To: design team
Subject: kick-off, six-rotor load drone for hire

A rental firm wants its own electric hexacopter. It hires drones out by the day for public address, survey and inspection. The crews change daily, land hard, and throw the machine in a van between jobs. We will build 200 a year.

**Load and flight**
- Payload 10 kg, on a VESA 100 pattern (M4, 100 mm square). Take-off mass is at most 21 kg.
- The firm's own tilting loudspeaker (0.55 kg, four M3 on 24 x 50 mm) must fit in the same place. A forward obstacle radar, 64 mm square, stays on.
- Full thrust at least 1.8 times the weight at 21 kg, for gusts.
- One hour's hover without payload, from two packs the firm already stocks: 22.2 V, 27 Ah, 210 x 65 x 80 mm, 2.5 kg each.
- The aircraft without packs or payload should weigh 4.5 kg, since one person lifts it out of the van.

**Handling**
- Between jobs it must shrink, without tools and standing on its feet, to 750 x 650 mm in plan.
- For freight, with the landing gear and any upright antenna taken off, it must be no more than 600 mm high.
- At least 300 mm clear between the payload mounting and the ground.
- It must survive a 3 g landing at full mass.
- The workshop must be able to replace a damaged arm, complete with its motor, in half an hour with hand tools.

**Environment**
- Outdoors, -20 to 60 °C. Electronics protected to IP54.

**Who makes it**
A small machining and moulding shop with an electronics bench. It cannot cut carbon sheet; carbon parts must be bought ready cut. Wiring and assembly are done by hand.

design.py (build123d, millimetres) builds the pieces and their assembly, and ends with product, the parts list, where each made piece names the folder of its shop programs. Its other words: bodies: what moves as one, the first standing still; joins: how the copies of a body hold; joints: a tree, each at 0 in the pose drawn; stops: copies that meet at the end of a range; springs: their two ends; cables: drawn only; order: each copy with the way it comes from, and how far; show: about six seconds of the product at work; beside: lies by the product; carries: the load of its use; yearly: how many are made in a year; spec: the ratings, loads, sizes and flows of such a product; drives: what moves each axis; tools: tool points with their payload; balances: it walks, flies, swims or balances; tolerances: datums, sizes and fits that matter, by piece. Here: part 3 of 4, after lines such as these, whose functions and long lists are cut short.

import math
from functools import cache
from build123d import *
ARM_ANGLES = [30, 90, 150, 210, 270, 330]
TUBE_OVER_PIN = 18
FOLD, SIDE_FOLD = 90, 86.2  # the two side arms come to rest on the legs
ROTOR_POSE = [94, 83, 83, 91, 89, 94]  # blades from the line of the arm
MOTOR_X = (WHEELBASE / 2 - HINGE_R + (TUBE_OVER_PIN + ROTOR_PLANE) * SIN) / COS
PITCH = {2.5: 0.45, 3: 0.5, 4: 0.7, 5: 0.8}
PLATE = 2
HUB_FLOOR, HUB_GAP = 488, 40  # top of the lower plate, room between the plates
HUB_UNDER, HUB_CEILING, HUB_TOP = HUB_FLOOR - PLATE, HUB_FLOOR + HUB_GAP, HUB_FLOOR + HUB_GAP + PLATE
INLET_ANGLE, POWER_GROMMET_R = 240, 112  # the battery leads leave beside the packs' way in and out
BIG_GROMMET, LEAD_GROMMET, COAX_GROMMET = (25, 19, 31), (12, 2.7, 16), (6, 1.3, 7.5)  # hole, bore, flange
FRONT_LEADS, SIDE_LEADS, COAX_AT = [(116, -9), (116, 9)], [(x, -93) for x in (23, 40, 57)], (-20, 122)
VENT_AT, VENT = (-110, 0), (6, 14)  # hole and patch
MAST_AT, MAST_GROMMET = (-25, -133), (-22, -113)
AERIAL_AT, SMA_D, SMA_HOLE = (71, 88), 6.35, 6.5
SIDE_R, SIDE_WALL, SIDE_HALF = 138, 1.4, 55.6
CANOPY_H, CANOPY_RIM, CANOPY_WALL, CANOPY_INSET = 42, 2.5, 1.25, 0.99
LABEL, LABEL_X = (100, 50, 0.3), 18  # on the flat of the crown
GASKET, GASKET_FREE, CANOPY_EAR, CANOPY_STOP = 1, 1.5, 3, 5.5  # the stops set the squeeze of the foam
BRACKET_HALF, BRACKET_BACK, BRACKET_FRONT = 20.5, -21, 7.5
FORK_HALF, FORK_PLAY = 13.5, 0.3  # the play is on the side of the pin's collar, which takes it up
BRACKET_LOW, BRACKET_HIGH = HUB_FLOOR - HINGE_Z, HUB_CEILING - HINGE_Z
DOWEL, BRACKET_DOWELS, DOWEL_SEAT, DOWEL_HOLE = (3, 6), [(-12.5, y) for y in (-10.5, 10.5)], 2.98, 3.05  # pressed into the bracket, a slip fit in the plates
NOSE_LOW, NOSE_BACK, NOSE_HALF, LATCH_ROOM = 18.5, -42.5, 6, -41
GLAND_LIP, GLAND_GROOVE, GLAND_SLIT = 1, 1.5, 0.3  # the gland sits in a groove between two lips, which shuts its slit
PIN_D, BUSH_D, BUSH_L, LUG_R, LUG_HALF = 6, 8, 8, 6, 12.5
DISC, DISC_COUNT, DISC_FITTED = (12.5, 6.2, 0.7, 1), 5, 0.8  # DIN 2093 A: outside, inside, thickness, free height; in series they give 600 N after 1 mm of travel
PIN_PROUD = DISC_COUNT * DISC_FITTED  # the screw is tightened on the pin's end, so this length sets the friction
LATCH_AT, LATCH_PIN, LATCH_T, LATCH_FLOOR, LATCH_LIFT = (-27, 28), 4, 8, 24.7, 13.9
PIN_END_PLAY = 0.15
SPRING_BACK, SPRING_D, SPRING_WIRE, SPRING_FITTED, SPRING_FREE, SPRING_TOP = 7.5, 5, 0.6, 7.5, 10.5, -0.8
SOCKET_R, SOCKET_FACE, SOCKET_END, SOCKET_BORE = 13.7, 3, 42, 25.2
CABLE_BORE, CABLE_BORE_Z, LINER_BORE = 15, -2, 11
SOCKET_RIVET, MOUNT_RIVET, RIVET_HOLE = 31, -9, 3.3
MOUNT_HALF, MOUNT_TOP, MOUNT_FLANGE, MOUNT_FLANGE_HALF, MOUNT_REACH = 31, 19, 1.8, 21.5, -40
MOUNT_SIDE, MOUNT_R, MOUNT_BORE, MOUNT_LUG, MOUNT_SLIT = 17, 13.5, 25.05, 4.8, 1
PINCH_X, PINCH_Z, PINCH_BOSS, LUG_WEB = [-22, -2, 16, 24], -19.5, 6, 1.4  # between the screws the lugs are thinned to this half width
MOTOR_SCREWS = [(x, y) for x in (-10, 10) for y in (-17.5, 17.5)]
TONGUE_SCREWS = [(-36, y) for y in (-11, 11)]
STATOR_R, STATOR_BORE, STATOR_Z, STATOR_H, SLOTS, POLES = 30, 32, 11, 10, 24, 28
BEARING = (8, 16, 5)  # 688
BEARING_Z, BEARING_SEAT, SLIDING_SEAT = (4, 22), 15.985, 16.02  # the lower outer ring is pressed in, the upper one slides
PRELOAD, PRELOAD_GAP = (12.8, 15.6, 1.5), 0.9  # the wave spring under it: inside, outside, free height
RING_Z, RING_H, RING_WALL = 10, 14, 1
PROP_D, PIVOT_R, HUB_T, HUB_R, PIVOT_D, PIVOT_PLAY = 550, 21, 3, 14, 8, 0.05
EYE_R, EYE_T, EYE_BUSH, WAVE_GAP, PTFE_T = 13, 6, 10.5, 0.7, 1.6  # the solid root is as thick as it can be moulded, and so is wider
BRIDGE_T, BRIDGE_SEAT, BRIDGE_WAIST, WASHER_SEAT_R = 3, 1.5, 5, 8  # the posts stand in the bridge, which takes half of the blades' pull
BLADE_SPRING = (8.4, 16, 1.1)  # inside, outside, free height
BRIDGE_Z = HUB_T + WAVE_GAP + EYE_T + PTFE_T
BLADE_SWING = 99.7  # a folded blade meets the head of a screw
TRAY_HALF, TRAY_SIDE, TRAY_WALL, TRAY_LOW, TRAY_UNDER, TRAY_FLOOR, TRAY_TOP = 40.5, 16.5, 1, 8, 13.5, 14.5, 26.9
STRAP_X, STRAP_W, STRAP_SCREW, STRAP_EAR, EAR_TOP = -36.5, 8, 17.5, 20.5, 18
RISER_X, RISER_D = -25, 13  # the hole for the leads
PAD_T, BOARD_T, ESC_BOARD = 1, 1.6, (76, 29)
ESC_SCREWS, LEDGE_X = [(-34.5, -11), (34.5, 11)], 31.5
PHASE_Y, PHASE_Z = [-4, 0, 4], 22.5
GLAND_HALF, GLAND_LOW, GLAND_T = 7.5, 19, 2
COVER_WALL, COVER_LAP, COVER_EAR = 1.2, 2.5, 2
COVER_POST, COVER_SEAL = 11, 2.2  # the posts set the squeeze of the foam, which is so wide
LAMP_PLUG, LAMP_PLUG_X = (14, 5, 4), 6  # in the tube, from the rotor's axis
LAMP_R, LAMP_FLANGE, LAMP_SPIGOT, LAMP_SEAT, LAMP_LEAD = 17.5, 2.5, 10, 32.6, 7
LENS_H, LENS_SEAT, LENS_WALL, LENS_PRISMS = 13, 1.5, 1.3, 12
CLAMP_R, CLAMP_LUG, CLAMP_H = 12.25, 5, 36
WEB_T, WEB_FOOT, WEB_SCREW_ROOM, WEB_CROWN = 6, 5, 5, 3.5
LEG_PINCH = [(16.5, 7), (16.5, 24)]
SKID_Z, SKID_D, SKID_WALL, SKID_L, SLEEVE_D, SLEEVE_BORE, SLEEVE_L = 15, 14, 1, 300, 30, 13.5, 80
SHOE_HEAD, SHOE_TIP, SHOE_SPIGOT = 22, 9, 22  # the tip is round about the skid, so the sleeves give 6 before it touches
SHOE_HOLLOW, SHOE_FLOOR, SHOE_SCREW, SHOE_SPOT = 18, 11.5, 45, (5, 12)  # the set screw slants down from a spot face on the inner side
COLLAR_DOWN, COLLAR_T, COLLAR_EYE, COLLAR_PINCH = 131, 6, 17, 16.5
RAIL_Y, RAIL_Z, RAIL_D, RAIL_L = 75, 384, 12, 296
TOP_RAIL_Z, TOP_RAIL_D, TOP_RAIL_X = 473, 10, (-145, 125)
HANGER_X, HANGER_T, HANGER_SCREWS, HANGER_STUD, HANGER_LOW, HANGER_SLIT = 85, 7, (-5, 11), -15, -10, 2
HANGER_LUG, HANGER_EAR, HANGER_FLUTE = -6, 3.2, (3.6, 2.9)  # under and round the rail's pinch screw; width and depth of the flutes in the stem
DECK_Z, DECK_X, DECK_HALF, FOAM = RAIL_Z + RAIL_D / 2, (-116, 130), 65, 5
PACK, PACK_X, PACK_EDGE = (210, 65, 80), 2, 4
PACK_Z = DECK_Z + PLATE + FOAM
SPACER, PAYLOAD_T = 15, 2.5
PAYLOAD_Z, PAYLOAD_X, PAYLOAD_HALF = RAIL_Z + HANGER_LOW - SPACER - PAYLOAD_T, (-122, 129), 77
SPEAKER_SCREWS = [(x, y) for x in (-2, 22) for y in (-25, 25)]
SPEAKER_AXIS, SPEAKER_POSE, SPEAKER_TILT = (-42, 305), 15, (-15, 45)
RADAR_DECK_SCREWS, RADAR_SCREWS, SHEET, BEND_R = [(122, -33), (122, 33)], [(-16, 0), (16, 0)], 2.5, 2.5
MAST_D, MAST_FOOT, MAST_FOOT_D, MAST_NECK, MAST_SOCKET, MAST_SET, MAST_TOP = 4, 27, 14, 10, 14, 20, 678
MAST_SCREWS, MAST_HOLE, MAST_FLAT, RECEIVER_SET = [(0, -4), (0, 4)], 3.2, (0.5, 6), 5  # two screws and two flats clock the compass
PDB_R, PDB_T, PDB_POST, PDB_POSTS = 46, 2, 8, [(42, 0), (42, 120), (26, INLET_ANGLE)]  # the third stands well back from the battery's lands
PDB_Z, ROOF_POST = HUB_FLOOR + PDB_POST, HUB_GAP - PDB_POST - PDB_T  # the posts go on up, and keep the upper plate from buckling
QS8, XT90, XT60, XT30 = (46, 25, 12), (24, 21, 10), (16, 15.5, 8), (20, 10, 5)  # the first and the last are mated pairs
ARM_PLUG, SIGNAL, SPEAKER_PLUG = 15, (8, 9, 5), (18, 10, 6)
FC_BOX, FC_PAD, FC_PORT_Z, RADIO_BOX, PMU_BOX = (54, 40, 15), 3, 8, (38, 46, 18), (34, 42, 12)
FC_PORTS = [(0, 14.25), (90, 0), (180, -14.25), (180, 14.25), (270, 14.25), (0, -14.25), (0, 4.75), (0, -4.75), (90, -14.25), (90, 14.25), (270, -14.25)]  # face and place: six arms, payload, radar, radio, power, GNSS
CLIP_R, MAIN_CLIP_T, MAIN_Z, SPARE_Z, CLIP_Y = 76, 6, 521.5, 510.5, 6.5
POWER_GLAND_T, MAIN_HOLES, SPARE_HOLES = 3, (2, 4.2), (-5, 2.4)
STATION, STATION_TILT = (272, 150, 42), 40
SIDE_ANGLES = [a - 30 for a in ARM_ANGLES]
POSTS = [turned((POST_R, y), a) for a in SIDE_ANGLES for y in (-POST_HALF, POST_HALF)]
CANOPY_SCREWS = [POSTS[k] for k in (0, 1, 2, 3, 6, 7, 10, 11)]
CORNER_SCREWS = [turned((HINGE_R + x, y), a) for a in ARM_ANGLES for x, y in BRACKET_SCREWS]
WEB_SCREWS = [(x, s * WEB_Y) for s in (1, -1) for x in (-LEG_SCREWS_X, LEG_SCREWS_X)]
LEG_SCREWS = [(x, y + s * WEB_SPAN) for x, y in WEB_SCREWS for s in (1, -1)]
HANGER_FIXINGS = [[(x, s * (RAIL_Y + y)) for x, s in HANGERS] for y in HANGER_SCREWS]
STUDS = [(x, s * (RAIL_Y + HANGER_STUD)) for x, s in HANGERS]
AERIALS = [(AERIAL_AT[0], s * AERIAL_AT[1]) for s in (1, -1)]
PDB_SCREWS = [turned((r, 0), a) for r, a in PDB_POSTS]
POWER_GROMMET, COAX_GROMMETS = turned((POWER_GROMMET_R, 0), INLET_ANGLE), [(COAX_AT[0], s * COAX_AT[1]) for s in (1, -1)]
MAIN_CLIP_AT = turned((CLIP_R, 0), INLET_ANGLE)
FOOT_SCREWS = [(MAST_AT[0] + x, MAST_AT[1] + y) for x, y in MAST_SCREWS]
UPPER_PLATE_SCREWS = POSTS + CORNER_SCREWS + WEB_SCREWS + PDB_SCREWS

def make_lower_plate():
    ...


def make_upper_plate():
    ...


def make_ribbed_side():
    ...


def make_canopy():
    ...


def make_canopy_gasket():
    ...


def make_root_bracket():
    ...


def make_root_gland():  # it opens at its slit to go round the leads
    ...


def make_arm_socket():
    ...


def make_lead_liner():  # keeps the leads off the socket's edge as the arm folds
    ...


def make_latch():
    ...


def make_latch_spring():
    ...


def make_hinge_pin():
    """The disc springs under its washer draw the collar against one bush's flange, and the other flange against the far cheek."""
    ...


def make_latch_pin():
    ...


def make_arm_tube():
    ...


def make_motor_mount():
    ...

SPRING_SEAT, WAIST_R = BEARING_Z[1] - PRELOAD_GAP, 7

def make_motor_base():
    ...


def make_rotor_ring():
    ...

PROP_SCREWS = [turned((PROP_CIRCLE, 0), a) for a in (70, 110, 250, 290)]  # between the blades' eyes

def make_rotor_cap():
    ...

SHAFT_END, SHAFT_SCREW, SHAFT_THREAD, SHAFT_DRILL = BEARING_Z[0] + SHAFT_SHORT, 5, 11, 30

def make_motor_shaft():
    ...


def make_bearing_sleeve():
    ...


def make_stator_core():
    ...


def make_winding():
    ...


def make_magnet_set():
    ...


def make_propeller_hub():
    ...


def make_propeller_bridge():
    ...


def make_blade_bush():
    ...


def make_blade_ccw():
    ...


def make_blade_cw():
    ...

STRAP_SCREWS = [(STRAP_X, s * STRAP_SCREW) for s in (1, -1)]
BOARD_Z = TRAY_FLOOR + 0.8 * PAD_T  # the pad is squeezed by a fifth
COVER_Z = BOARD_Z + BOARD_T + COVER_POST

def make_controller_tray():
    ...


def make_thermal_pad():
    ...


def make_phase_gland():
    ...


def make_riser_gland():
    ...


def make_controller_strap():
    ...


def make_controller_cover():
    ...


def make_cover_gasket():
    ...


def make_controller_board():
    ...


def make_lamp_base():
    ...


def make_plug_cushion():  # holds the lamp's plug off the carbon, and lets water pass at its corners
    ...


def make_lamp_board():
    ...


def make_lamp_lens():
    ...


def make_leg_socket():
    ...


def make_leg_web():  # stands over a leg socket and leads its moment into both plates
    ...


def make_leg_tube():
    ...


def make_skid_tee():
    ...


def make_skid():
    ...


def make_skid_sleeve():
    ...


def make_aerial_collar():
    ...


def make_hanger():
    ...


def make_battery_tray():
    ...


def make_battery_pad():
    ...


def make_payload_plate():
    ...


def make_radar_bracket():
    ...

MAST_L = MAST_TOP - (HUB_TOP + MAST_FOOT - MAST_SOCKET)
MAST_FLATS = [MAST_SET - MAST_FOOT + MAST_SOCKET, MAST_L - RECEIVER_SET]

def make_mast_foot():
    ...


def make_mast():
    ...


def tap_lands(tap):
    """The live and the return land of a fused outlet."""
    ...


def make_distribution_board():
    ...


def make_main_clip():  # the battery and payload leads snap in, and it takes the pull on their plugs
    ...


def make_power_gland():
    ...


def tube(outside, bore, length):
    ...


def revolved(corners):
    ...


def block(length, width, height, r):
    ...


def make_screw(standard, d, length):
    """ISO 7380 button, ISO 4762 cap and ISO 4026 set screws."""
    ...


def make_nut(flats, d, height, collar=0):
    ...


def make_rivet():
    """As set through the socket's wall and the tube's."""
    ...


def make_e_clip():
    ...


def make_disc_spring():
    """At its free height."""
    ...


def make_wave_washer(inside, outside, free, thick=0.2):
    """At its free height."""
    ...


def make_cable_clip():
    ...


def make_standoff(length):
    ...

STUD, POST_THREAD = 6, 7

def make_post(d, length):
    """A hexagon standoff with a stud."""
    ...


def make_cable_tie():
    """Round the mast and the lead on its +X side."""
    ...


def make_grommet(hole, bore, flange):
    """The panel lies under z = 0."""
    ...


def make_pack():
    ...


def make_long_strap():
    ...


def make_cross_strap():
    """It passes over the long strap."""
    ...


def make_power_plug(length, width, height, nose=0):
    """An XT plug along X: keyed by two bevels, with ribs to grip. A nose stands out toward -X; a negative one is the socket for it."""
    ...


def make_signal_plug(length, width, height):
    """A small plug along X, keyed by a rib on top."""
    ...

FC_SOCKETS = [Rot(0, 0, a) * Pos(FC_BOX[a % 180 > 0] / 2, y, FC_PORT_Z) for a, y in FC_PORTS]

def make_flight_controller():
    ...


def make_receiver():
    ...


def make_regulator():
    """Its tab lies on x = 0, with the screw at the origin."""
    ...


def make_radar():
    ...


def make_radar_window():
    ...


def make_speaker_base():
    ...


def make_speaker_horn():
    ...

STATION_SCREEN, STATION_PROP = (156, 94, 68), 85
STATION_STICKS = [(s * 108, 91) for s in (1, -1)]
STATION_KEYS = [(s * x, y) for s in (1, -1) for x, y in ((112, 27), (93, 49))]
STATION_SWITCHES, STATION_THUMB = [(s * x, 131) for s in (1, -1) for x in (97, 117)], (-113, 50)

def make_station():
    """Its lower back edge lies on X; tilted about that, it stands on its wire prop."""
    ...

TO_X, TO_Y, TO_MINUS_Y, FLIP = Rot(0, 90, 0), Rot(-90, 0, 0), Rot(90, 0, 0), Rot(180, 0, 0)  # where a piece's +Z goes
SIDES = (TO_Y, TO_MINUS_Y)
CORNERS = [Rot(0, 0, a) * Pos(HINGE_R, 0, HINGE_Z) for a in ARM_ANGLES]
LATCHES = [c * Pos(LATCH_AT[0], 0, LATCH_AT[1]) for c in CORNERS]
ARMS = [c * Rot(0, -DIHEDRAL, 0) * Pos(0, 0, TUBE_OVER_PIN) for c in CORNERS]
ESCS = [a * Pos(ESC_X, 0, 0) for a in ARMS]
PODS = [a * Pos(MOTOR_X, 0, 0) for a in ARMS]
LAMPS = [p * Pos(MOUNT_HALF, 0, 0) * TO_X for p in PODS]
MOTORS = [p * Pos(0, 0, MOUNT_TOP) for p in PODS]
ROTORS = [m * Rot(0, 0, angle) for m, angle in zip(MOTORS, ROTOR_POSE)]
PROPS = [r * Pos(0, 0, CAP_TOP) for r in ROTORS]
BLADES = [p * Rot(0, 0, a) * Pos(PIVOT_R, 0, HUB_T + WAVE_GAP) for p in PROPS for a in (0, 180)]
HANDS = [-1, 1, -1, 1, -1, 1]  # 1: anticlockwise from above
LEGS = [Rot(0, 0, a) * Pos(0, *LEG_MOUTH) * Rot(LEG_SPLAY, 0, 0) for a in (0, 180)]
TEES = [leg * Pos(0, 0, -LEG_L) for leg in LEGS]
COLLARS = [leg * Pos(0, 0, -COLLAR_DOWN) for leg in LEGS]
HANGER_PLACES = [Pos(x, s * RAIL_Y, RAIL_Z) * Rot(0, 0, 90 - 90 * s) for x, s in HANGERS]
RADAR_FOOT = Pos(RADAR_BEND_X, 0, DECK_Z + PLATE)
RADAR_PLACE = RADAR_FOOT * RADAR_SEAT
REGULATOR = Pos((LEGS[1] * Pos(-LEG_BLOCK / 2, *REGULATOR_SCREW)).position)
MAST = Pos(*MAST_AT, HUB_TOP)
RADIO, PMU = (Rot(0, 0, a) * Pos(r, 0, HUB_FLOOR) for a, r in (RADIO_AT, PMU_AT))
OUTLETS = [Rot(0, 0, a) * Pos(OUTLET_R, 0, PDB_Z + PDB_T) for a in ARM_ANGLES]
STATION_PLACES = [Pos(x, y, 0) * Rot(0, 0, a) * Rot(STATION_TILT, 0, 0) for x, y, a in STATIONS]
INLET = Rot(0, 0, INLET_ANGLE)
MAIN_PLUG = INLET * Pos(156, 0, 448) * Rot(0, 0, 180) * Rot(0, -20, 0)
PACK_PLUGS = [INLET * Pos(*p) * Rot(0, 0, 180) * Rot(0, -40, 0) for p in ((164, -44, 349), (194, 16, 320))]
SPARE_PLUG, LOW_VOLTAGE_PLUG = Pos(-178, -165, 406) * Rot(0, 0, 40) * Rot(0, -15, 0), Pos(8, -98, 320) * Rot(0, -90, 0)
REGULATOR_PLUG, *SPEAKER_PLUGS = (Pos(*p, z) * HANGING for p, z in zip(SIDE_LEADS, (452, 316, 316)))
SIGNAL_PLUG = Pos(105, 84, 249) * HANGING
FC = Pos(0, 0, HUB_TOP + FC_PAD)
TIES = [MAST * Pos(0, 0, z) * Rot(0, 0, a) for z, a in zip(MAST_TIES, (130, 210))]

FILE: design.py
HINGE_ENDS = [c * Pos(0, -BRACKET_HALF, 0) * TO_MINUS_Y for c in CORNERS]
BUTTON, CAP = "ISO7380", "ISO4762"

if __name__ == "__main__":
    m3x8, m3x10, cap8, cap10 = make_screw(BUTTON, 3, 8), make_screw(BUTTON, 3, 10), make_screw(CAP, 3, 8), make_screw(CAP, 3, 10)
    m4x8, set_screw = make_screw(BUTTON, 4, 8), make_screw("ISO4026", 3, 4)
    outer_ring, inner_ring = tube(BEARING[1], 10.8, BEARING[2]), tube(10.6, BEARING[0], BEARING[2])
    bush = revolved([(PIN_D / 2, 1 - BUSH_L), (BUSH_D / 2 - 0.3, 1 - BUSH_L), (BUSH_D / 2, 1.5 - BUSH_L), (BUSH_D / 2, 0), (6, 0), (6, 1), (PIN_D / 2, 1)])
    m4_washer, m5_washer, ptfe_washer = tube(9, 4.3, 0.8), tube(10, 5.3, 1), tube(16, 8.4, PTFE_T)
    dowel = revolved([(0, 0), (1.2, 0), (DOWEL[0] / 2, 0.3), (DOWEL[0] / 2, DOWEL[1] - 0.3), (1.2, DOWEL[1]), (0, DOWEL[1])])
    signal_plug, lamp_plug, speaker_plug = (make_signal_plug(*size) for size in (SIGNAL, LAMP_PLUG, SPEAKER_PLUG))
    rail, top_rail = tube(RAIL_D, RAIL_D - 2, RAIL_L), tube(TOP_RAIL_D, TOP_RAIL_D - 2, TOP_RAIL_X[1] - TOP_RAIL_X[0])
    rail_cap = revolved([(RAIL_D / 2 - 0.2, -14), (7.3, -14), (8.2, 3, 3), (0, 3), (0, 0), (RAIL_D / 2 - 0.2, 0)])
    skid_plug = revolved([(0, -8), *[(SKID_D / 2 - SKID_WALL + out, z + rise) for z in (-8, -5.5, -3) for out, rise in ((-0.5, 0), (0.25, 1), (0.25, 1.8))], (5.5, -0.5), (5.5, 0), (12, 0), (12, 2, 1.5), (0, 2)])
    aerial = revolved([(0, 8), (SMA_D / 2, 8), (SMA_D / 2, 0), (4.8, 0), (4.8, -32), (4, -34), (4.6, -40), (4.6, -110), (3.4, -190, 2), (0, -190)])
    aerial_nut, spacer = make_nut(8, SMA_D, 2), tube(8, 4.3, SPACER)
    leg_aerial = revolved([(0, -2), (2.5, -2), (2.5, COLLAR_T), (3.5, COLLAR_T), (3.5, 9), (1.8, 10), (1.8, 16), (2.7, 17), (2.7, 76, 1), (0, 76)])
    screen, key, switch_nut = block(STATION_SCREEN[0], STATION_SCREEN[1], 1.2, 1), block(12, 12, 4, 5.9), tube(12, 5, 2.5)
    stick = revolved([(0, 0), (19, 0), (19, 2), (14, 2), (14, 4.5), (9, 4.5), (9, 7), (2.5, 7), (2.5, 18), (4.5, 18), (4.5, 28), (0, 28)])
    radio, pmu = block(*RADIO_BOX, 3), block(*PMU_BOX, 3)
    assembly = Compound(children=[
        Pos(0, 0, HUB_UNDER) * make_lower_plate(),  # Lower plate-1
        Pos(0, 0, HUB_CEILING) * make_upper_plate(),  # Upper plate-1
        *[Rot(0, 0, a) * Pos(SIDE_R, 0, HUB_FLOOR + HUB_GAP / 2) * make_ribbed_side() for a in SIDE_ANGLES],  # Ribbed side
        *[Pos(*p, HUB_FLOOR) * make_standoff(HUB_GAP) for p in POSTS],  # Standoff
        *[Pos(*p, HUB_FLOOR) * make_leg_web() for p in WEB_SCREWS],  # Leg web
        *[Pos(*p, HUB_FLOOR + WEB_FOOT) * make_screw(BUTTON, 3, 12) for p in LEG_SCREWS],  # Web screw
        Pos(0, 0, HUB_TOP) * make_canopy_gasket(),  # Canopy gasket-1
        Pos(0, 0, HUB_TOP + GASKET) * make_canopy(),  # Canopy-1
        Pos(LABEL_X, 0, HUB_TOP + GASKET + CANOPY_H) * block(*LABEL, 3),  # Warning label-1
        *[Pos(*p, HUB_TOP + GASKET + CANOPY_EAR) * make_screw(BUTTON, 3, 12) for p in CANOPY_SCREWS],  # Canopy screw
        *[Pos(*p, HUB_UNDER) * FLIP * m3x8 for p in CORNER_SCREWS + POSTS + [MAIN_CLIP_AT]],  # Lower plate screw
        *[Pos(*p, HUB_TOP) * m3x8 for p in UPPER_PLATE_SCREWS if p not in CANOPY_SCREWS],  # Upper plate screw
        *[Pos(*p, HUB_FLOOR) * m3x8 for p in HANGER_FIXINGS[0]],  # Floor screw
        Pos(*POWER_GROMMET, HUB_FLOOR) * make_grommet(*BIG_GROMMET),  # Power grommet-1
        INLET * Pos(POWER_GROMMET_R, 0, HUB_UNDER + (PLATE - POWER_GLAND_T) / 2) * make_power_gland(),  # Power gland-1
        *[Pos(*p, HUB_FLOOR) * make_grommet(*LEAD_GROMMET) for p in FRONT_LEADS + SIDE_LEADS],  # Grommet
        *[Pos(*p, HUB_FLOOR) * make_grommet(*COAX_GROMMET) for p in COAX_GROMMETS],  # Coax grommet
        Pos(*VENT_AT, HUB_FLOOR) * tube(VENT[1], 0, 0.3),  # Vent patch-1
        Pos(*MAST_GROMMET, HUB_TOP) * make_grommet(*LEAD_GROMMET),  # Roof grommet-1
        *[c * make_root_bracket() for c in CORNERS],  # Root bracket
        *[c * Pos(*p, z) * dowel for c in CORNERS for z in (BRACKET_HIGH + PLATE - DOWEL[1], BRACKET_LOW - PLATE) for p in BRACKET_DOWELS],  # Dowel
        *[c * Pos(BRACKET_BACK + GLAND_LIP, 0, 0) * Plane.YZ.location * make_root_gland() for c in CORNERS],  # Root gland
        *[c * Pos(0, FORK_HALF, 0) * TO_Y * Rot(0, 0, 90) * make_hinge_pin() for c in CORNERS],  # Hinge pin
        *[h * Pos(0, 0, (k + 0.5) * DISC_FITTED) * Rot(180 * k, 0, 0) * Pos(0, 0, -DISC[3] / 2) * make_disc_spring() for h in HINGE_ENDS for k in range(DISC_COUNT)],  # Disc spring
        *[h * Pos(0, 0, PIN_PROUD) * m4_washer for h in HINGE_ENDS],  # Hinge washer
        *[h * Pos(0, 0, PIN_PROUD + 0.8) * m4x8 for h in HINGE_ENDS],  # Hinge screw
        *[p * make_latch() for p in LATCHES],  # Latch
        *[p * Pos(0, NOSE_HALF, 0) * TO_Y * make_latch_pin() for p in LATCHES],  # Latch pin
        *[p * Pos(0, -NOSE_HALF - PIN_END_PLAY - 0.025, 0) * TO_MINUS_Y * make_e_clip() for p in LATCHES],  # Latch clip
        *[p * Pos(-SPRING_BACK, 0, SPRING_TOP - SPRING_FITTED) * make_latch_spring() for p in LATCHES],  # Latch spring
        *[a * make_arm_socket() for a in ARMS],  # Arm socket
        *[a * Pos(0, 0, -TUBE_OVER_PIN) * s * Pos(0, 0, LUG_HALF) * bush for a in ARMS for s in SIDES],  # Hinge bush
        *[a * Pos(SOCKET_FACE, 0, CABLE_BORE_Z) * TO_X * make_lead_liner() for a in ARMS],  # Lead liner
        *[a * make_arm_tube() for a in ARMS],  # Arm tube
        *[a * Pos(x, 0, 0) * s * Pos(0, 0, r) * make_rivet() for a in ARMS for x, r in ((SOCKET_RIVET, SOCKET_R), (MOTOR_X + MOUNT_RIVET, MOUNT_R)) for s in SIDES],  # Rivet
        *[p * make_motor_mount() for p in PODS],  # Motor mount
        *[p * Pos(x, MOUNT_LUG, PINCH_Z) * TO_Y * cap10 for p in PODS for x in PINCH_X],  # Pinch screw
        *[p * Pos(*at, MOUNT_TOP - MOUNT_FLANGE) * FLIP * cap8 for p in PODS for at in MOTOR_SCREWS],  # Motor screw
        *[m * make_motor_base() for m in MOTORS],  # Motor base
        *[m * Pos(0, 0, STATOR_Z) * make_stator_core() for m in MOTORS],  # Stator
        *[m * Pos(0, 0, STATOR_Z) * make_winding() for m in MOTORS],  # Winding
        *[m * Pos(0, 0, z) * outer_ring for m in MOTORS for z in BEARING_Z],  # Bearing outer ring

        *[m * Pos(0, 0, SPRING_SEAT + (PRELOAD_GAP - PRELOAD[2]) / 2) * make_wave_washer(*PRELOAD) for m in MOTORS],  # Preload spring
        *[r * Pos(0, 0, z) * inner_ring for r in ROTORS for z in BEARING_Z],  # Bearing inner ring
        *[r * Pos(0, 0, BEARING_Z[0] + BEARING[2]) * make_bearing_sleeve() for r in ROTORS],  # Bearing sleeve
        *[r * make_motor_shaft() for r in ROTORS],  # Motor shaft
        *[r * Pos(0, 0, BEARING_Z[0]) * FLIP * m5_washer for r in ROTORS],  # Shaft washer
        *[r * Pos(0, 0, BEARING_Z[0] - 1) * FLIP * make_screw(BUTTON, SHAFT_SCREW, 10) for r in ROTORS],  # Shaft screw
        *[r * make_rotor_cap() for r in ROTORS],  # Rotor cap
        *[r * Pos(0, 0, RING_Z) * make_rotor_ring() for r in ROTORS],  # Rotor ring
        *[r * Pos(0, 0, STATOR_Z - 0.5) * make_magnet_set() for r in ROTORS],  # Rotor magnets
        *[p * make_propeller_hub() for p in PROPS],  # Propeller hub
        *[p * Pos(*at, HUB_T) * cap8 for p in PROPS for at in PROP_SCREWS],  # Propeller screw
        *[p * Pos(0, 0, BRIDGE_Z) * make_propeller_bridge() for p in PROPS],  # Propeller bridge
        *[b * Pos(0, 0, -(WAVE_GAP + BLADE_SPRING[2]) / 2) * make_wave_washer(*BLADE_SPRING) for b in BLADES],  # Wave washer
        *[b * Pos(0, 0, EYE_T) * ptfe_washer for b in BLADES],  # Blade washer
        *[b * Pos(0, 0, EYE_T + PTFE_T + BRIDGE_T) * m4x8 for b in BLADES],  # Blade screw
        *[b * make_blade_bush() for b in BLADES],  # Blade bush
        *[b * make_blade_ccw() for k, b in enumerate(BLADES) if HANDS[k // 2] > 0],  # Blade CCW
        *[b * make_blade_cw() for k, b in enumerate(BLADES) if HANDS[k // 2] < 0],  # Blade CW
        *[e * make_controller_tray() for e in ESCS],  # Controller tray
        *[e * Pos(0, 0, TRAY_FLOOR) * make_thermal_pad() for e in ESCS],  # Thermal pad
        *[e * Pos(RISER_X, 0, TRAY_FLOOR - GLAND_T) * make_riser_gland() for e in ESCS],  # Riser gland
        *[e * Pos(TRAY_HALF, 0, PHASE_Z) * Rot(0, -90, 0) * make_phase_gland() for e in ESCS],  # Phase gland
        *[e * Pos(0, 0, BOARD_Z) * make_controller_board() for e in ESCS],  # Controller board
        *[e * Pos(*at, BOARD_Z + BOARD_T) * make_post(2.5, COVER_POST) for e in ESCS for at in ESC_SCREWS],  # Cover post
        *[e * Pos(0, 0, TRAY_TOP) * make_cover_gasket() for e in ESCS],  # Cover gasket
        *[e * Pos(0, 0, COVER_Z) * make_controller_cover() for e in ESCS],  # Controller cover
        *[e * Pos(*at, COVER_Z + COVER_EAR) * make_screw(CAP, 2.5, 6) for e in ESCS for at in ESC_SCREWS],  # Cover screw
        *[e * Pos(STRAP_X, 0, 0) * make_controller_strap() for e in ESCS],  # Controller strap
        *[e * Pos(*at, 1) * FLIP * make_screw(CAP, 2.5, 12) for e in ESCS for at in STRAP_SCREWS],  # Strap screw
        *[p * Pos(*at, MOUNT_TOP) * m3x8 for p in PODS for at in TONGUE_SCREWS],  # Tray screw
        *[p * Pos(LAMP_PLUG_X, 0, 0) * lamp_plug for p in PODS],  # Lamp plug
        *[p * Pos(LAMP_PLUG_X - FOAM / 2, 0, 0) * Plane.YZ.location * make_plug_cushion() for p in PODS],  # Plug cushion
        *[p * make_lamp_base() for p in LAMPS],  # Lamp base
        *[p * Pos(0, 0, LAMP_FLANGE - LENS_SEAT) * make_lamp_board() for p in LAMPS],  # Lamp board
        *[p * Pos(0, 0, LAMP_FLANGE - LENS_SEAT) * make_lamp_lens() for p in LAMPS],  # Lamp lens
        *[leg * make_leg_socket() for leg in LEGS],  # Leg socket
        *[leg * Pos(CLAMP_LUG, *at) * TO_X * cap10 for leg in LEGS for at in LEG_PINCH],  # Leg screw
        *[t * Pos(0, 0, SHOE_HEAD) * make_leg_tube() for t in TEES],  # Leg tube
        *[t * make_skid_tee() for t in TEES],  # Skid tee
        *[t * Rot(SHOE_SCREW, 0, 0) * Pos(0, 0, SKID_D / 2 + 6) * make_screw("ISO4026", 4, 6) for t in TEES],  # Skid screw
        *[t * TO_X * Pos(0, 0, -SKID_L / 2) * make_skid() for t in TEES],  # Skid
        *[t * Rot(0, a, 0) * Pos(0, 0, SKID_L / 2 - SLEEVE_L) * make_skid_sleeve() for t in TEES for a in (90, -90)],  # Skid sleeve
        *[t * Rot(0, a, 0) * Pos(0, 0, SKID_L / 2) * skid_plug for t in TEES for a in (90, -90)],  # Skid plug
        *[c * make_aerial_collar() for c in COLLARS],  # Antenna collar
        *[c * Pos(5, -COLLAR_PINCH, COLLAR_T / 2) * TO_X * cap10 for c in COLLARS],  # Collar screw
        *[c * Pos(0, COLLAR_EYE, 0) * leg_aerial for c in COLLARS],  # Leg antenna
        *[h * make_hanger() for h in HANGER_PLACES],  # Hanger
        *[Pos(*p, HUB_FLOOR) * make_screw(CAP, 3, 20) for p in HANGER_FIXINGS[1]],  # Hanger screw
        *[h * Pos(0, HANGER_SCREWS[1], HANGER_LUG) * FLIP * make_screw(CAP, 3, 12) for h in HANGER_PLACES],  # Rail screw
        *[Pos(-RAIL_L / 2, s * RAIL_Y, RAIL_Z) * TO_X * rail for s in (1, -1)],  # Rail
        *[Pos(TOP_RAIL_X[0], s * RAIL_Y, TOP_RAIL_Z) * TO_X * top_rail for s in (1, -1)],  # Top rail
        *[Pos(0, s * RAIL_Y, RAIL_Z) * Rot(0, a, 0) * Pos(0, 0, RAIL_L / 2) * rail_cap for s in (1, -1) for a in (90, -90)],  # Rail cap
        Pos(0, 0, DECK_Z) * make_battery_tray(),  # Battery tray-1
        *[Pos(*p, DECK_Z + PLATE) * m4x8 for p in STUDS],  # Deck screw
        Pos(0, 0, DECK_Z + PLATE) * make_battery_pad(),  # Battery pad-1
        *[Pos(PACK_X, s * PACK[1] / 2, PACK_Z) * make_pack() for s in (1, -1)],  # Battery pack
        Pos(0, 0, DECK_Z) * make_long_strap(),  # Long strap-1
        Pos(0, 0, DECK_Z) * make_cross_strap(),  # Cross strap-1
        *[Pos(*p, PAYLOAD_Z + PAYLOAD_T) * spacer for p in STUDS],  # Payload spacer
        Pos(0, 0, PAYLOAD_Z) * make_payload_plate(),  # Payload plate-1
        *[Pos(*p, PAYLOAD_Z) * FLIP * make_screw(BUTTON, 4, 25) for p in STUDS],  # Spacer screw
        Pos(0, 0, PAYLOAD_Z) * make_speaker_base(),  # Loudspeaker base-1
        Pos(SPEAKER_AXIS[0], 0, SPEAKER_AXIS[1]) * Rot(0, -SPEAKER_POSE, 0) * make_speaker_horn(),  # Loudspeaker horn-1
        *[Pos(*p, PAYLOAD_Z + PAYLOAD_T) * m3x8 for p in SPEAKER_SCREWS],  # Payload screw
        RADAR_FOOT * make_radar_bracket(),  # Radar bracket-1
        *[Pos(*p, DECK_Z + PLATE + SHEET) * m3x10 for p in RADAR_DECK_SCREWS],  # Bracket screw
        *[Pos(*p, DECK_Z) * FLIP * make_nut(5.5, 3, 2.4, 4) for p in RADAR_DECK_SCREWS],  # Lock nut
        RADAR_PLACE * make_radar(),  # Radar-1
        RADAR_PLACE * make_radar_window(),  # Radar window-1
        *[RADAR_PLACE * Pos(-SHEET, *p) * Rot(0, -90, 0) * m3x8 for p in RADAR_SCREWS],  # Radar screw
        MAST * make_mast_foot(),  # Mast foot-1
        *[Pos(*p, HUB_CEILING) * FLIP * m3x8 for p in FOOT_SCREWS],  # Mast screw
        *[Pos(*MAST_AT, MAST_TOP - MAST_L + z) * TO_MINUS_Y * Pos(0, 0, MAST_D / 2 - MAST_FLAT[0] + 4) * set_screw for z in MAST_FLATS],  # Mast set screw
        MAST * Pos(0, 0, MAST_FOOT - MAST_SOCKET) * make_mast(),  # Mast-1
        Pos(*MAST_AT, MAST_TOP) * make_receiver(),  # GNSS receiver-1
        *[t * make_cable_tie() for t in TIES],  # Cable tie
        Pos(0, 0, HUB_TOP) * block(FC_BOX[0] - 4, FC_BOX[1] - 4, FC_PAD, 2),  # Damping pad-1
        FC * make_flight_controller(),  # Flight controller-1
        *[FC * socket * signal_plug for socket in FC_SOCKETS],  # Control plug
        RADIO * radio,  # Radio-1
        PMU * pmu,  # Power module-1
        REGULATOR * make_regulator(),  # Regulator-1
        REGULATOR * Pos(2, 0, 0) * TO_X * m3x8,  # Regulator screw-1
        *[Pos(*p, HUB_UNDER) * aerial for p in AERIALS],  # Antenna
        *[Pos(*p, HUB_FLOOR) * aerial_nut for p in AERIALS],  # Antenna nut
        *[Pos(*p, HUB_FLOOR) * make_standoff(PDB_POST) for p in PDB_SCREWS],  # Board standoff
        Pos(0, 0, PDB_Z) * make_distribution_board(),  # Distribution board-1
        *[Pos(*p, HUB_UNDER) * FLIP * make_screw(BUTTON, 3, 5) for p in PDB_SCREWS],  # Distribution screw
        *[Pos(*p, PDB_Z + PDB_T) * make_post(3, ROOF_POST) for p in PDB_SCREWS],  # Roof post
        *[o * Pos(XT60[0] / 2 - 1, 0, XT60[2] / 2) * make_power_plug(*XT60, -7) for o in OUTLETS],  # Arm outlet
        *[o * Pos(XT60[0] - 1 + ARM_PLUG / 2, 0, XT60[2] / 2) * make_power_plug(ARM_PLUG, *XT60[1:], 7) for o in OUTLETS],  # Arm plug
        *[Rot(0, 0, a) * Pos(CLIP_R, 0, HUB_FLOOR) * make_cable_clip() for a in ARM_ANGLES],  # Cable clip
        INLET * Pos(CLIP_R, 0, HUB_FLOOR) * make_main_clip(),  # Main clip-1
        MAIN_PLUG * make_power_plug(*QS8),  # Main plug-1
        *[p * make_power_plug(*QS8) for p in PACK_PLUGS],  # Battery plug
        SIGNAL_PLUG * signal_plug,  # Signal plug-1
        SPARE_PLUG * make_power_plug(*XT90),  # Payload plug-1
        LOW_VOLTAGE_PLUG * make_power_plug(*XT60),  # Low-voltage plug-1
        REGULATOR_PLUG * make_power_plug(*XT30),  # Regulator plug-1
        *[p * speaker_plug for p in SPEAKER_PLUGS],  # Loudspeaker plug
        *[s * make_station() for s in STATION_PLACES],  # Ground station
        *[s * Pos(0, STATION_SCREEN[2], STATION[2] - 1) * screen for s in STATION_PLACES],  # Station screen
        *[s * Pos(*p, STATION[2]) * key for s in STATION_PLACES for p in STATION_KEYS],  # Station key
        *[s * Pos(*p, STATION[2]) * switch_nut for s in STATION_PLACES for p in STATION_SWITCHES],  # Station switch ring
        *[s * Pos(*p, STATION[2]) * stick for s in STATION_PLACES for p in STATION_STICKS],  # Station stick
    ])


# ---------------------------------------------------------------- product

SIX = range(6)


def nth(name, k=0, count=1):
    """The names of the k-th set of count copies."""
    return [f"{name}-{k * count + i + 1}" for i in range(count)]


def at(place, x=0, y=0, z=0):
    return [round(v, 3) for v in (place * Pos(x, y, z)).position]


def way(place, x, y, z):
    return [round(v, 5) for v in (place * Pos(x, y, z)).position - place.position]


def blades(k):
    return nth("Blade CCW" if HANDS[k] > 0 else "Blade CW", k // 2, 2)


def fold_blades(k, share=1):
    """Both blades of a rotor swing toward the hub, until they lie along the arm."""
    return {f"blade {k + 1}a": share * HANDS[k] * (180 - ROTOR_POSE[k]), f"blade {k + 1}b": -share * HANDS[k] * ROTOR_POSE[k]}


def made(name, material, finish, **words):
    return {name: {"folder": name.lower().replace(" ", "_"), "material": material, "finish": finish, **words}}


def bought(name, what, grams, finish="black plastic", **words):
    return {name: {"bought": what, "grams": grams, "finish": finish, **words}}


def screws(what, *names):
    return {name: {"bought": what + ", stainless A2, thread lock", "finish": "stainless steel"} for name in names}


def thread(d, start, end, male=False):
    return {"male": male, "d": d, "pitch": PITCH.get(d, 0.706), "from": list(start), "to": list(end)}


def post_threads(d, length):
    return [thread(d, (0, 0, 0), (0, 0, -STUD), True), thread(d, (0, 0, length), (0, 0, length - POST_THREAD))]


AL, BLACK, LAMINATE, NYLON = "aluminium 6061-T6", "black anodised", "phenolic laminate", "PA6-GF30"
CARBON = {"material": "carbon fibre", "finish": "#26282c plastic"}
MOTOR = "frameless brushless outer-rotor motor 6010, 24N28P, 170 KV, 44.4 V, 1100 W peak"
SPEAKER = "tilting loudspeaker 48 V 25 W with geared servo and potentiometer, serial input for sound and tilt"
GROUND_STATION = "ground station with 7 inch screen, two sticks and guarded motor stop"
OBSTACLE_RADAR = "obstacle radar 24 GHz, 5 V 1.5 W"
SPLIT_GROMMET = "split rubber sealing grommet for a 12 mm hole and a 3 mm cable, 2 mm panel"  # the plug passes the hole first

PIECES = {
    **made("Lower plate", LAMINATE, "black plastic"),
    **made("Upper plate", LAMINATE, "black plastic"),
    **made("Battery tray", LAMINATE, "black plastic"),
    **made("Payload plate", LAMINATE, "black plastic"),
    **made("Ribbed side", "ASA", "black plastic"),
    **made("Canopy", "ASA", "#45a878 plastic"),
    **made("Canopy gasket", "foam", "black rubber"),  # closed-cell EPDM
    **made("Root bracket", "aluminium 7075-T6", BLACK),
    **made("Hinge pin", "stainless steel 420", "stainless steel"),
    **made("Latch pin", "stainless steel 420", "stainless steel"),
    **made("Latch", "aluminium 7075-T6", BLACK),
    **made("Latch spring", "stainless steel 304", "stainless steel"),  # spring-hard wire
    **made("Arm socket", AL, BLACK),
    **made("Motor mount", AL, BLACK),
    **made("Motor base", AL, BLACK),
    **made("Motor shaft", "stainless steel 303", "stainless steel"),
    **made("Bearing sleeve", "aluminium 7075-T6", "aluminium"),
    **made("Rotor cap", AL, BLACK),
    **made("Rotor ring", "mild steel S235", "black paint"),
    **made("Propeller hub", "aluminium 7075-T6", BLACK),
    **made("Propeller bridge", "aluminium 7075-T6", BLACK),
    **made("Blade bush", "stainless steel 303", "stainless steel"),
    **made("Blade CCW", NYLON, "#55596a plastic"),
    **made("Blade CW", NYLON, "#55596a plastic"),
    **made("Controller tray", AL, BLACK),
    **made("Thermal pad", "silicone", "grey rubber"),  # a filled grade, 5 W/mK
    **made("Controller strap", AL, BLACK),
    **made("Controller cover", "PC V0", "black plastic"),
    **made("Cover gasket", "foam", "black rubber"),  # closed-cell EPDM
    **made("Controller board", "FR4", "green plastic"),
    **made("Lamp base", AL, BLACK),
    **made("Lamp board", "FR4", "white plastic"),
    **made("Lamp lens", "PC", "clear"),
    **made("Leg socket", "aluminium 7075-T6", BLACK),
    **made("Skid tee", AL, BLACK),
    **made("Skid", "aluminium 7075-T6", "aluminium"),
    **made("Skid sleeve", "foam", "#b4b0b6 rubber"),
    **made("Antenna collar", AL, BLACK),
    **made("Hanger", AL, BLACK),
    **made("Battery pad", "foam", "black rubber"),
    **made("Radar bracket", "aluminium 5052-H32", BLACK),
    **made("Mast foot", AL, BLACK),
    **made("Mast", "aluminium 7075-T6", "aluminium"),
    **made("Distribution board", "FR4", "green plastic"),
    **made("Riser gland", "silicone", "black rubber"),
    **made("Phase gland", "silicone", "black rubber"),
    **made("Power gland", "silicone", "black rubber"),
    **made("Root gland", "silicone", "black rubber"),
    **made("Lead liner", "silicone", "black rubber"),
    **made("Leg web", AL, BLACK),
    **made("Main clip", "acetal (POM)", "black plastic"),
    **made("Plug cushion", "foam", "black rubber"),  # closed-cell EPDM
    **screws("ISO7380 M3x5", "Distribution screw"),
    **screws("ISO7380 M3x8", "Lower plate screw", "Upper plate screw", "Floor screw", "Tray screw", "Payload screw", "Radar screw", "Mast screw", "Regulator screw"),
    **screws("ISO7380 M3x10", "Bracket screw"),
    **screws("ISO7380 M3x12", "Web screw"),
    "Canopy screw": {"bought": "ISO7380 M3x12, stainless A2, nylon patch lock", "finish": "stainless steel"},
    **screws("ISO7380 M4x8", "Deck screw", "Hinge screw", "Blade screw"),
    **screws("ISO7380 M4x25", "Spacer screw"),
    **screws("ISO7380 M5x10", "Shaft screw"),
    "Cover screw": {"bought": "ISO4762 M2.5x6, stainless A2, nylon patch lock, sealing coat under the head", "finish": "stainless steel"},
    **screws("ISO4762 M2.5x12", "Strap screw"),
    **screws("ISO4762 M3x8", "Motor screw", "Propeller screw"),
    **screws("ISO4762 M3x10", "Pinch screw", "Collar screw", "Leg screw"),
    **screws("ISO4762 M3x12", "Rail screw"),
    **screws("ISO4762 M3x20", "Hanger screw"),
    **screws("ISO4026 M3x4", "Mast set screw"),
    **screws("ISO4026 M4x6", "Skid screw"),
    "Lock nut": {"bought": "ISO10511 M3", "finish": "stainless steel"},
    "Shaft washer": {"bought": "ISO7089 M5", "finish": "stainless steel"},
    "Hinge washer": {"bought": "ISO7089 M4", "finish": "stainless steel"},
    "Dowel": {"bought": "ISO2338 3x6, stainless A2", "finish": "stainless steel"},
    "Latch clip": {"bought": "DIN6799 3.2", "finish": "stainless steel"},
    "Bearing outer ring": {"bought": "BEARING 688", "finish": "steel"},
    "Bearing inner ring": {"bought": "BEARING 688", "finish": "steel"},
    **bought("Wave washer", "light wave spring 8.4 x 16 x 0.2, three waves, stainless 17-7, 1.1 free, 48 N at 0.7", 0.23, "stainless steel", material="spring steel", flexible=True),
    **bought("Preload spring", "wave spring for a 16 mm bearing, 12.8 x 15.6 x 0.2, three waves, stainless 17-7, 1.5 free, 20 N at 0.9", 0.1, "stainless steel", material="stainless spring steel 301", flexible=True),
    **bought("Disc spring", "disc spring DIN 2093 A, 12.5 x 6.2 x 0.7, 660 N, stainless", 0.51, "stainless steel", material="stainless spring steel 301", flexible=True),
    **bought("Blade washer", "ptfe washer M8, 8.4 x 16 x 1.6", 0.5, "white plastic", material="PTFE"),
    **bought("Hinge bush", "flanged plain bush 6 x 8 x 8, flange 12, plastic", 0.35, "dark grey plastic", material="filled pa6 with solid lubricant"),
    **bought("Rivet", "blind rivet 3.2 x 6, dome, stainless A2, grip 1.5 to 3.5", 0.95, "stainless steel", material="stainless steel 304", set=True),  # set wet in sealant, against the carbon
    **bought("Standoff", "round aluminium standoff M3 x 40, tapped both ends", 1.8, BLACK, material=AL, threads=[thread(3, (0, 0, 0), (0, 0, 10)), thread(3, (0, 0, HUB_GAP), (0, 0, HUB_GAP - 10))]),
    **bought("Board standoff", "aluminium hex standoff M3 x 8, tapped through", 0.41, "aluminium", material=AL, threads=[thread(3, (0, 0, 0), (0, 0, PDB_POST))]),
    **bought("Roof post", "aluminium male-female hex standoff M3 x 30", 2.1, "aluminium", material=AL, threads=post_threads(3, ROOF_POST)),
    **bought("Cover post", "aluminium male-female hex standoff M2.5 x 11", 0.51, "aluminium", material=AL, threads=post_threads(2.5, COVER_POST)),
    **bought("Power grommet", "rubber grommet for a 25 mm hole, 25 x 19, 2 mm panel", 2.99, "black rubber", material="rubber", flexible=True),
    **bought("Grommet", SPLIT_GROMMET, 1.3, "black rubber", material="rubber", flexible=True),
    **bought("Coax grommet", "split rubber sealing grommet for a 6 mm hole and a 1.5 mm cable, 2 mm panel", 0.27, "black rubber", material="rubber", flexible=True),
    **bought("Vent patch", "self-adhesive membrane vent 14 mm on a PET carrier, IP67", 0.06, "white plastic", material="PET"),  # the barometer breathes through it
    **bought("Warning label", "printed self-adhesive polyester label 100 x 50, weatherproof: Keep people at least as far to the side as this aircraft flies high", 2.1, "yellow plastic", material="PET"),
    **bought("Cable tie", "cable tie 2.5 x 100, nylon, 80 N", 0.2, material="PA6", flexible=True),
    **bought("Roof grommet", SPLIT_GROMMET, 1.3, "black rubber", material="rubber", flexible=True),
    **bought("Payload spacer", "aluminium round spacer M4 x 15, plain, outside 8", 1.45, BLACK, material=AL),
    **bought("Arm tube", "carbon tube 25 x 23, cut and drilled to order", 50, **CARBON),
    **bought("Leg tube", "carbon tube 22 x 20, cut to order", 43, **CARBON),
    **bought("Rail", "carbon tube 12 x 10, cut to order", 16, **CARBON),
    **bought("Top rail", "carbon tube 10 x 8, cut to order", 12, **CARBON),
    **bought("Rail cap", "rubber end cap for 12 mm tube", 1.6, "black rubber", material="rubber EPDM"),
    **bought("Skid plug", "ribbed rubber end plug for 14 x 1 tube", 2, "black rubber", material="rubber EPDM"),
    **bought("Stator", MOTOR, 72, "steel"),
    **bought("Winding", MOTOR, 38, "copper"),
    **bought("Rotor magnets", MOTOR, 22, "nickel"),
    **bought("Battery pack", "lithium polymer battery pack 6S 22.2 V 27 Ah with protection board and thermistor", 2500, "#232a55 plastic"),
    **bought("Long strap", "hook-and-loop strap 22 mm", 12, material="fabric", flexible=True),
    **bought("Cross strap", "hook-and-loop strap 22 mm, short", 9, material="fabric", flexible=True),
    **bought("Loudspeaker base", SPEAKER, 210, threads=[thread(3, (*p, 0), (*p, -8)) for p in SPEAKER_SCREWS]),
    **bought("Loudspeaker horn", SPEAKER, 340),
    **bought("Radar", OBSTACLE_RADAR, 84, threads=[thread(3, (0, *p), (8, *p)) for p in RADAR_SCREWS]),
    **bought("Radar window", OBSTACLE_RADAR, 6, "#9a9a9e plastic"),
    **bought("GNSS receiver", "GNSS receiver with compass, 5 V 0.5 W", 36, "white plastic", threads=[thread(3, (0, -5.5, -RECEIVER_SET), (0, -MAST_D / 2, -RECEIVER_SET))]),
    **bought("Flight controller", "flight controller with gyroscopes, accelerometers and barometer, 5 V 2.5 W", 45, "dark grey plastic"),
    **bought("Damping pad", "double-sided damping foam tape 3 mm", 1, "grey rubber", material="foam"),
    **bought("Radio", "radio air unit 2.4 GHz, 12 V 5 W, four antenna ports", 48, "dark grey plastic"),
    **bought("Power module", "power module, 60 V in, 5 V 3 A and 12 V 2 A out, with voltage sensing", 26, "dark grey plastic"),
    **bought("Regulator", "payload regulator, 60 V in, 12 V 8 A out", 42, "#27406e paint"),
    **bought("Antenna", "whip antenna 2.4 GHz on an SMA bulkhead socket", 14, threads=[thread(SMA_D, (0, 0, 0), (0, 0, 8), True)]),
    **bought("Antenna nut", "SMA nut 1/4-36", 0.4, "nickel", threads=[thread(SMA_D, (0, 0, 0), (0, 0, 2))]),
    **bought("Leg antenna", "stub antenna 2.4 GHz with M5 stud", 4, "dark grey plastic", threads=[thread(5, (0, 0, COLLAR_T), (0, 0, -2), True)]),
    **bought("Arm outlet", "XT60PW board socket, 60 V 30 A", 3.5, "yellow plastic"),
    **bought("Arm plug", "XT60 plug, 60 V 30 A", 3.3, "yellow plastic"),
    **bought("Cable clip", "self-adhesive cable clip for two leads", 0.6, material="PA6"),
    **bought("Main plug", "QS8-S anti-spark plug and socket, mated, 60 V, 110 A lasting, 250 A for seconds", 36, "yellow plastic"),
    **bought("Battery plug", "QS8 plug and socket, mated, 60 V, 110 A lasting, 250 A for seconds", 35, "yellow plastic"),
    **bought("Payload plug", "XT90 socket, 60 V 45 A", 8, "yellow plastic"),
    **bought("Low-voltage plug", "XT60 socket, 60 V 30 A", 3.5, "yellow plastic"),
    **bought("Regulator plug", "XT30 plug and socket, mated, 60 V 15 A", 1.8, "yellow plastic"),
    **bought("Loudspeaker plug", "keyed splash-proof plug and socket, mated, 60 V 3 A", 1.5, "white plastic"),  # two poles for the power, four for the signal
    **bought("Lamp plug", "keyed locking plug and socket, mated, 2 poles, 1.25 mm", 0.3, "white plastic"),
    **bought("Signal plug", "keyed plug, 4 poles, 1.25 mm", 0.3, "white plastic"),
    **bought("Control plug", "keyed locking plug, 6 poles, 1.25 mm", 0.3, "white plastic"),
    **bought("Ground station", GROUND_STATION, 890, "#454c5c plastic"),
    **bought("Station screen", GROUND_STATION, 100, "#3d5273 plastic"),
    **bought("Station key", GROUND_STATION, 1.5, "white plastic"),
    **bought("Station switch ring", GROUND_STATION, 1.5, "white plastic"),
    **bought("Station stick", GROUND_STATION, 14),
}

ARM_COUNTS = {"Arm socket": 1, "Hinge bush": 2, "Lead liner": 1, "Arm tube": 1, "Rivet": 4, "Motor mount": 1, "Pinch screw": 4, "Motor screw": 4, "Motor base": 1, "Stator": 1, "Winding": 1, "Bearing outer ring": 2, "Preload spring": 1, "Controller tray": 1,
              "Thermal pad": 1, "Riser gland": 1, "Phase gland": 1, "Controller board": 1, "Cover post": 2, "Cover gasket": 1, "Controller cover": 1, "Cover screw": 2, "Controller strap": 1, "Strap screw": 2, "Tray screw": 2,
              "Lamp plug": 1, "Plug cushion": 1, "Lamp base": 1, "Lamp board": 1, "Lamp lens": 1}
ROTOR_COUNTS = {"Motor shaft": 1, "Bearing inner ring": 2, "Bearing sleeve": 1, "Shaft washer": 1, "Shaft screw": 1, "Rotor cap": 1, "Rotor ring": 1, "Rotor magnets": 1, "Propeller hub": 1, "Propeller screw": 4, "Propeller bridge": 1,
                "Wave washer": 2, "Blade washer": 2, "Blade screw": 2}
BODIES, JOINS, JOINTS, STOPS, SPRINGS, DRIVES = {"frame": ["Lower plate-1"], "loudspeaker": ["Loudspeaker horn-1"]}, [], [], [], [], []

for k in SIX:
    n, side_arm = k + 1, ARM_ANGLES[k] % 180 == 90
    BODIES[f"arm {n}"], BODIES[f"rotor {n}"] = ([copy for name, count in counts.items() for copy in nth(name, k, count)] for counts in (ARM_COUNTS, ROTOR_COUNTS))
    BODIES[f"latch {n}"] = [f"Latch-{n}"]
    # The lens and the controller's glands lie in silicone sealant; an arm's plug is held by its contacts and the cable clip, and pulls out by hand
    JOINS += [[f"{a}-{n}", f"{b}-{n}", how] for a, b, how in (
        ("Latch clip", "Latch pin", "snap"), ("Root gland", "Root bracket", "snap"), ("Arm tube", "Arm socket", "glue"), ("Motor mount", "Arm tube", "clamp"), ("Motor mount", "Lamp base", "clamp"),
        ("Controller strap", "Arm tube", "clamp"), ("Lamp board", "Lamp base", "glue"), ("Lamp lens", "Lamp base", "glue"), ("Stator", "Motor base", "glue"),
        ("Motor shaft", "Rotor cap", "press"), ("Rotor ring", "Rotor cap", "glue"), ("Rotor magnets", "Rotor ring", "glue"), ("Arm outlet", "Arm plug", "press"),
        ("Plug cushion", "Lamp plug", "press"), ("Plug cushion", "Arm tube", "press"), ("Lead liner", "Arm socket", "glue"), ("Riser gland", "Controller tray", "glue"), ("Phase gland", "Controller tray", "glue"))]
    # The lower outer ring is a light press with retaining compound, and takes the lift; the shaft is a push fit in the inner rings; the rivets are pulled blind
    JOINS += [[copy, f"{seat}-{n}", "press"] for name, count, seat in (("Hinge bush", 2, "Arm socket"), ("Bearing inner ring", 2, "Motor shaft"), ("Dowel", 4, "Root bracket")) for copy in nth(name, k, count)]
    JOINS += [[nth("Bearing outer ring", k, 2)[0], f"Motor base-{n}", "press"]]
    JOINS += [[rivet, f"{seat}-{n}", "stake"] for rivet, seat in zip(nth("Rivet", k, 4), ["Arm socket"] * 2 + ["Motor mount"] * 2)] + [[f"Arm outlet-{n}", "Distribution board-1", "solder"], [f"Cable clip-{n}", "Lower plate-1", "glue"]]
    JOINTS += [
        {"name": f"latch {n}", "type": "hinge", "on": "frame", "moves": f"latch {n}", "at": at(LATCHES[k]), "axis": way(LATCHES[k], 0, -1, 0), "range": [0, LATCH_LIFT]},
        # The latch holds the arm open. The disc springs give the hinge 1 N m of friction against 1.8 N m of weight: unlatched, the arm is let down by hand, and its weight and the friction keep it folded
        {"name": f"fold {n}", "type": "hinge", "on": "frame", "moves": f"arm {n}", "at": at(CORNERS[k]), "axis": way(CORNERS[k], 0, 1, 0), "range": [0, SIDE_FOLD if side_arm else FOLD],
         "after": {f"latch {n}": LATCH_LIFT, **fold_blades(k)}, "holds_by": [f"Latch-{n}", f"Arm socket-{n}"]},
        {"name": f"rotor {n}", "type": "hinge", "on": f"arm {n}", "moves": f"rotor {n}", "at": at(MOTORS[k]), "axis": way(MOTORS[k], 0, 0, HANDS[k])}]
    STOPS += [
        {"joint": f"latch {n}", "at": 0, "between": [f"Latch-{n}", "Upper plate-1"]}, {"joint": f"latch {n}", "at": LATCH_LIFT, "between": [f"Latch-{n}", f"Root bracket-{n}"]},
        {"joint": f"fold {n}", "at": 0, "between": [f"Arm socket-{n}", f"Root bracket-{n}"]},
        {"joint": f"fold {n}", "at": SIDE_FOLD, "between": [f"Motor mount-{n}", f"Leg tube-{k // 3 + 1}"]} if side_arm else {"joint": f"fold {n}", "at": FOLD, "between": [f"Arm socket-{n}", f"Root bracket-{n}"]}]
    for i, (copy, washer_copy, bush_copy) in enumerate(zip(blades(k), nth("Wave washer", k, 2), nth("Blade bush", k, 2))):
        name, place = f"blade {n}{'ab'[i]}", BLADES[2 * k + i]
        BODIES[name] = [copy, bush_copy]
        JOINS.append([copy, bush_copy, "overmould"])
        JOINTS.append({"name": name, "type": "hinge", "on": f"rotor {n}", "moves": name, "at": at(place), "axis": way(place, 0, 0, HANDS[k]), "range": [-BLADE_SWING, BLADE_SWING], "holds_by": [washer_copy, copy]})
        STOPS += [{"joint": name, "at": s * BLADE_SWING, "between": [copy, nth("Propeller screw", k, 4)[2 * i - (s * HANDS[k] < 0)]]} for s in (-1, 1)]
    SPRINGS.append({"copy": f"Latch spring-{n}", "from": ["frame", at(LATCHES[k], -SPRING_BACK, 0, SPRING_TOP - SPRING_FITTED)], "to": [f"latch {n}", at(LATCHES[k], -SPRING_BACK, 0, SPRING_TOP)]})
    DRIVES.append({"joint": f"rotor {n}", "by": [f"Stator-{n}", f"Rotor magnets-{n}"], "rated": 1.0, "peak": 1.9, "speed": 5800 * 6, "brake": False})

JOINTS.append({"name": "loudspeaker tilt", "type": "hinge", "on": "frame", "moves": "loudspeaker", "at": [SPEAKER_AXIS[0], 0, SPEAKER_AXIS[1]], "axis": [0, -1, 0], "range": list(SPEAKER_TILT)})
DRIVES.append({"joint": "loudspeaker tilt", "by": ["Loudspeaker base-1", "Loudspeaker horn-1"], "rated": 0.8, "peak": 2, "speed": 60, "brake": False})

for k in range(2):
    n = k + 1
    JOINS += [[f"Leg socket-{n}", f"Leg tube-{n}", "clamp"], [f"Antenna collar-{n}", f"Leg tube-{n}", "clamp"], [f"Skid tee-{n}", f"Leg tube-{n}", "glue"]]
    JOINS += [[copy, f"{seat}-{n}", "press"] for name, seat in (("Skid sleeve", "Skid"), ("Skid plug", "Skid"), ("Rail cap", "Rail")) for copy in nth(name, k, 2)]
    JOINS += [[copy, f"{name}-{n}", "clamp"] for name in ("Rail", "Top rail") for copy in nth("Hanger", k, 2)]
    JOINS += [[strap, f"Battery pack-{n}", "tie"] for strap in ("Long strap-1", "Cross strap-1")]
JOINS += [["Long strap-1", "Battery tray-1", "tie"]]  # the straps close by hook and loop
# These are held by double-sided tape, and the plugs by their latches
JOINS += [[f"{a}-1", f"{b}-1", "glue"] for a, b in (("Battery pad", "Battery tray"), ("Damping pad", "Upper plate"), ("Flight controller", "Damping pad"), ("Radio", "Lower plate"), ("Power module", "Lower plate"), ("Vent patch", "Lower plate"), ("Warning label", "Canopy"))]
JOINS += [[copy, "Flight controller-1", "press"] for copy in nth("Control plug", 0, len(FC_PORTS))] + [[copy, "Mast-1", "tie"] for copy in nth("Cable tie", 0, 2)] + [["Power grommet-1", copy, "press"] for copy in ("Power gland-1", "Lower plate-1")]


def lead(d, colour, *runs):
    """A cable through runs (body, place, corners). Corners are rounded to 3.6 diameters; through a CREST it passes in a free wave."""
    corners = [(body, Vector(at(place, *p[:3])), CREST in p) for body, place, points in runs for p in points]
    ways = [(b[1] - a[1]).normalized() for a, b in zip(corners, corners[1:])]
    through, radius = [(*corners[0][:2], ways[0])], 3.6 * d
    for (body, p, free), before, after in zip(corners[1:], ways, ways[1:]):
        half, middle = math.radians(before.get_angle(after)) / 2, (before + after).normalized()
        reach = radius * math.tan(half)
        crown = [(body, p + (after - before).normalized() * (radius / math.cos(half) - radius), middle)] if half > 0.3 else []
        through += [(body, p - before * reach, before), *crown, (body, p + after * reach, after)] if reach > d / 2 and not free else [(body, p, middle)]
    through.append((*corners[-1][:2], ways[-1]))
    return {"d": d, "finish": f"{colour} rubber", "through": [[body, [round(v, 2) for v in p], [round(v, 3) for v in t]] for body, p, t in through]}


def slack(y):
    """The waves in an arm's tube, which give 26 mm as the arm folds."""
    return [(50 + 28 * k, y, 8 * (-1) ** (k + 1), CREST) for k in range(9)]


def fixed(*points, angle=0, place=None):
    return "frame", place or Rot(0, 0, angle), points


def from_port(port, angle=0, y=None):
    """From a plug of the flight controller; with y, down through the window of the arm at that angle."""
    plug = fixed((SIGNAL[0] / 2, 0, 0), (SIGNAL[0] / 2 + 6, 0, 0), place=FC * FC_SOCKETS[port])
    return [plug] if y is None else [plug, fixed((50, y, PORT_Z), (64, y, LOW_LANE), angle=angle)]


def from_tap(tap, *points):
    x, y = (sum(pair) / 2 for pair in zip(*tap_lands(tap)))
    return fixed((x, y, PDB_TOP), (x, y, LOW_LANE), *points)


def from_lid(place, box, x, y, z):
    """Up from the radio or the power module, to the height z."""
    return fixed((x, y, box[2]), (x, y, z - HUB_FLOOR), place=place)


def plug_end(place, size, end, y=0, run=0):
    """Out of a plug's +X or -X end, at the pole y."""
    return fixed(*[(end * (size[0] / 2 + x), y, 0) for x in sorted({0, run})], place=place)


def back(*runs):
    return [(body, place, points[::-1]) for body, place, points in runs[::-1]]


CREST = "crest"
POLES_OF = ((1, "red"), (-1, "black"))
PDB_TOP, PORT_Z = PDB_Z + PDB_T, HUB_TOP + FC_PAD + FC_PORT_Z
LOW_LANE, HIGH_LANE = 516, 522  # leads that run outward, and those that cross them
CABLES = []
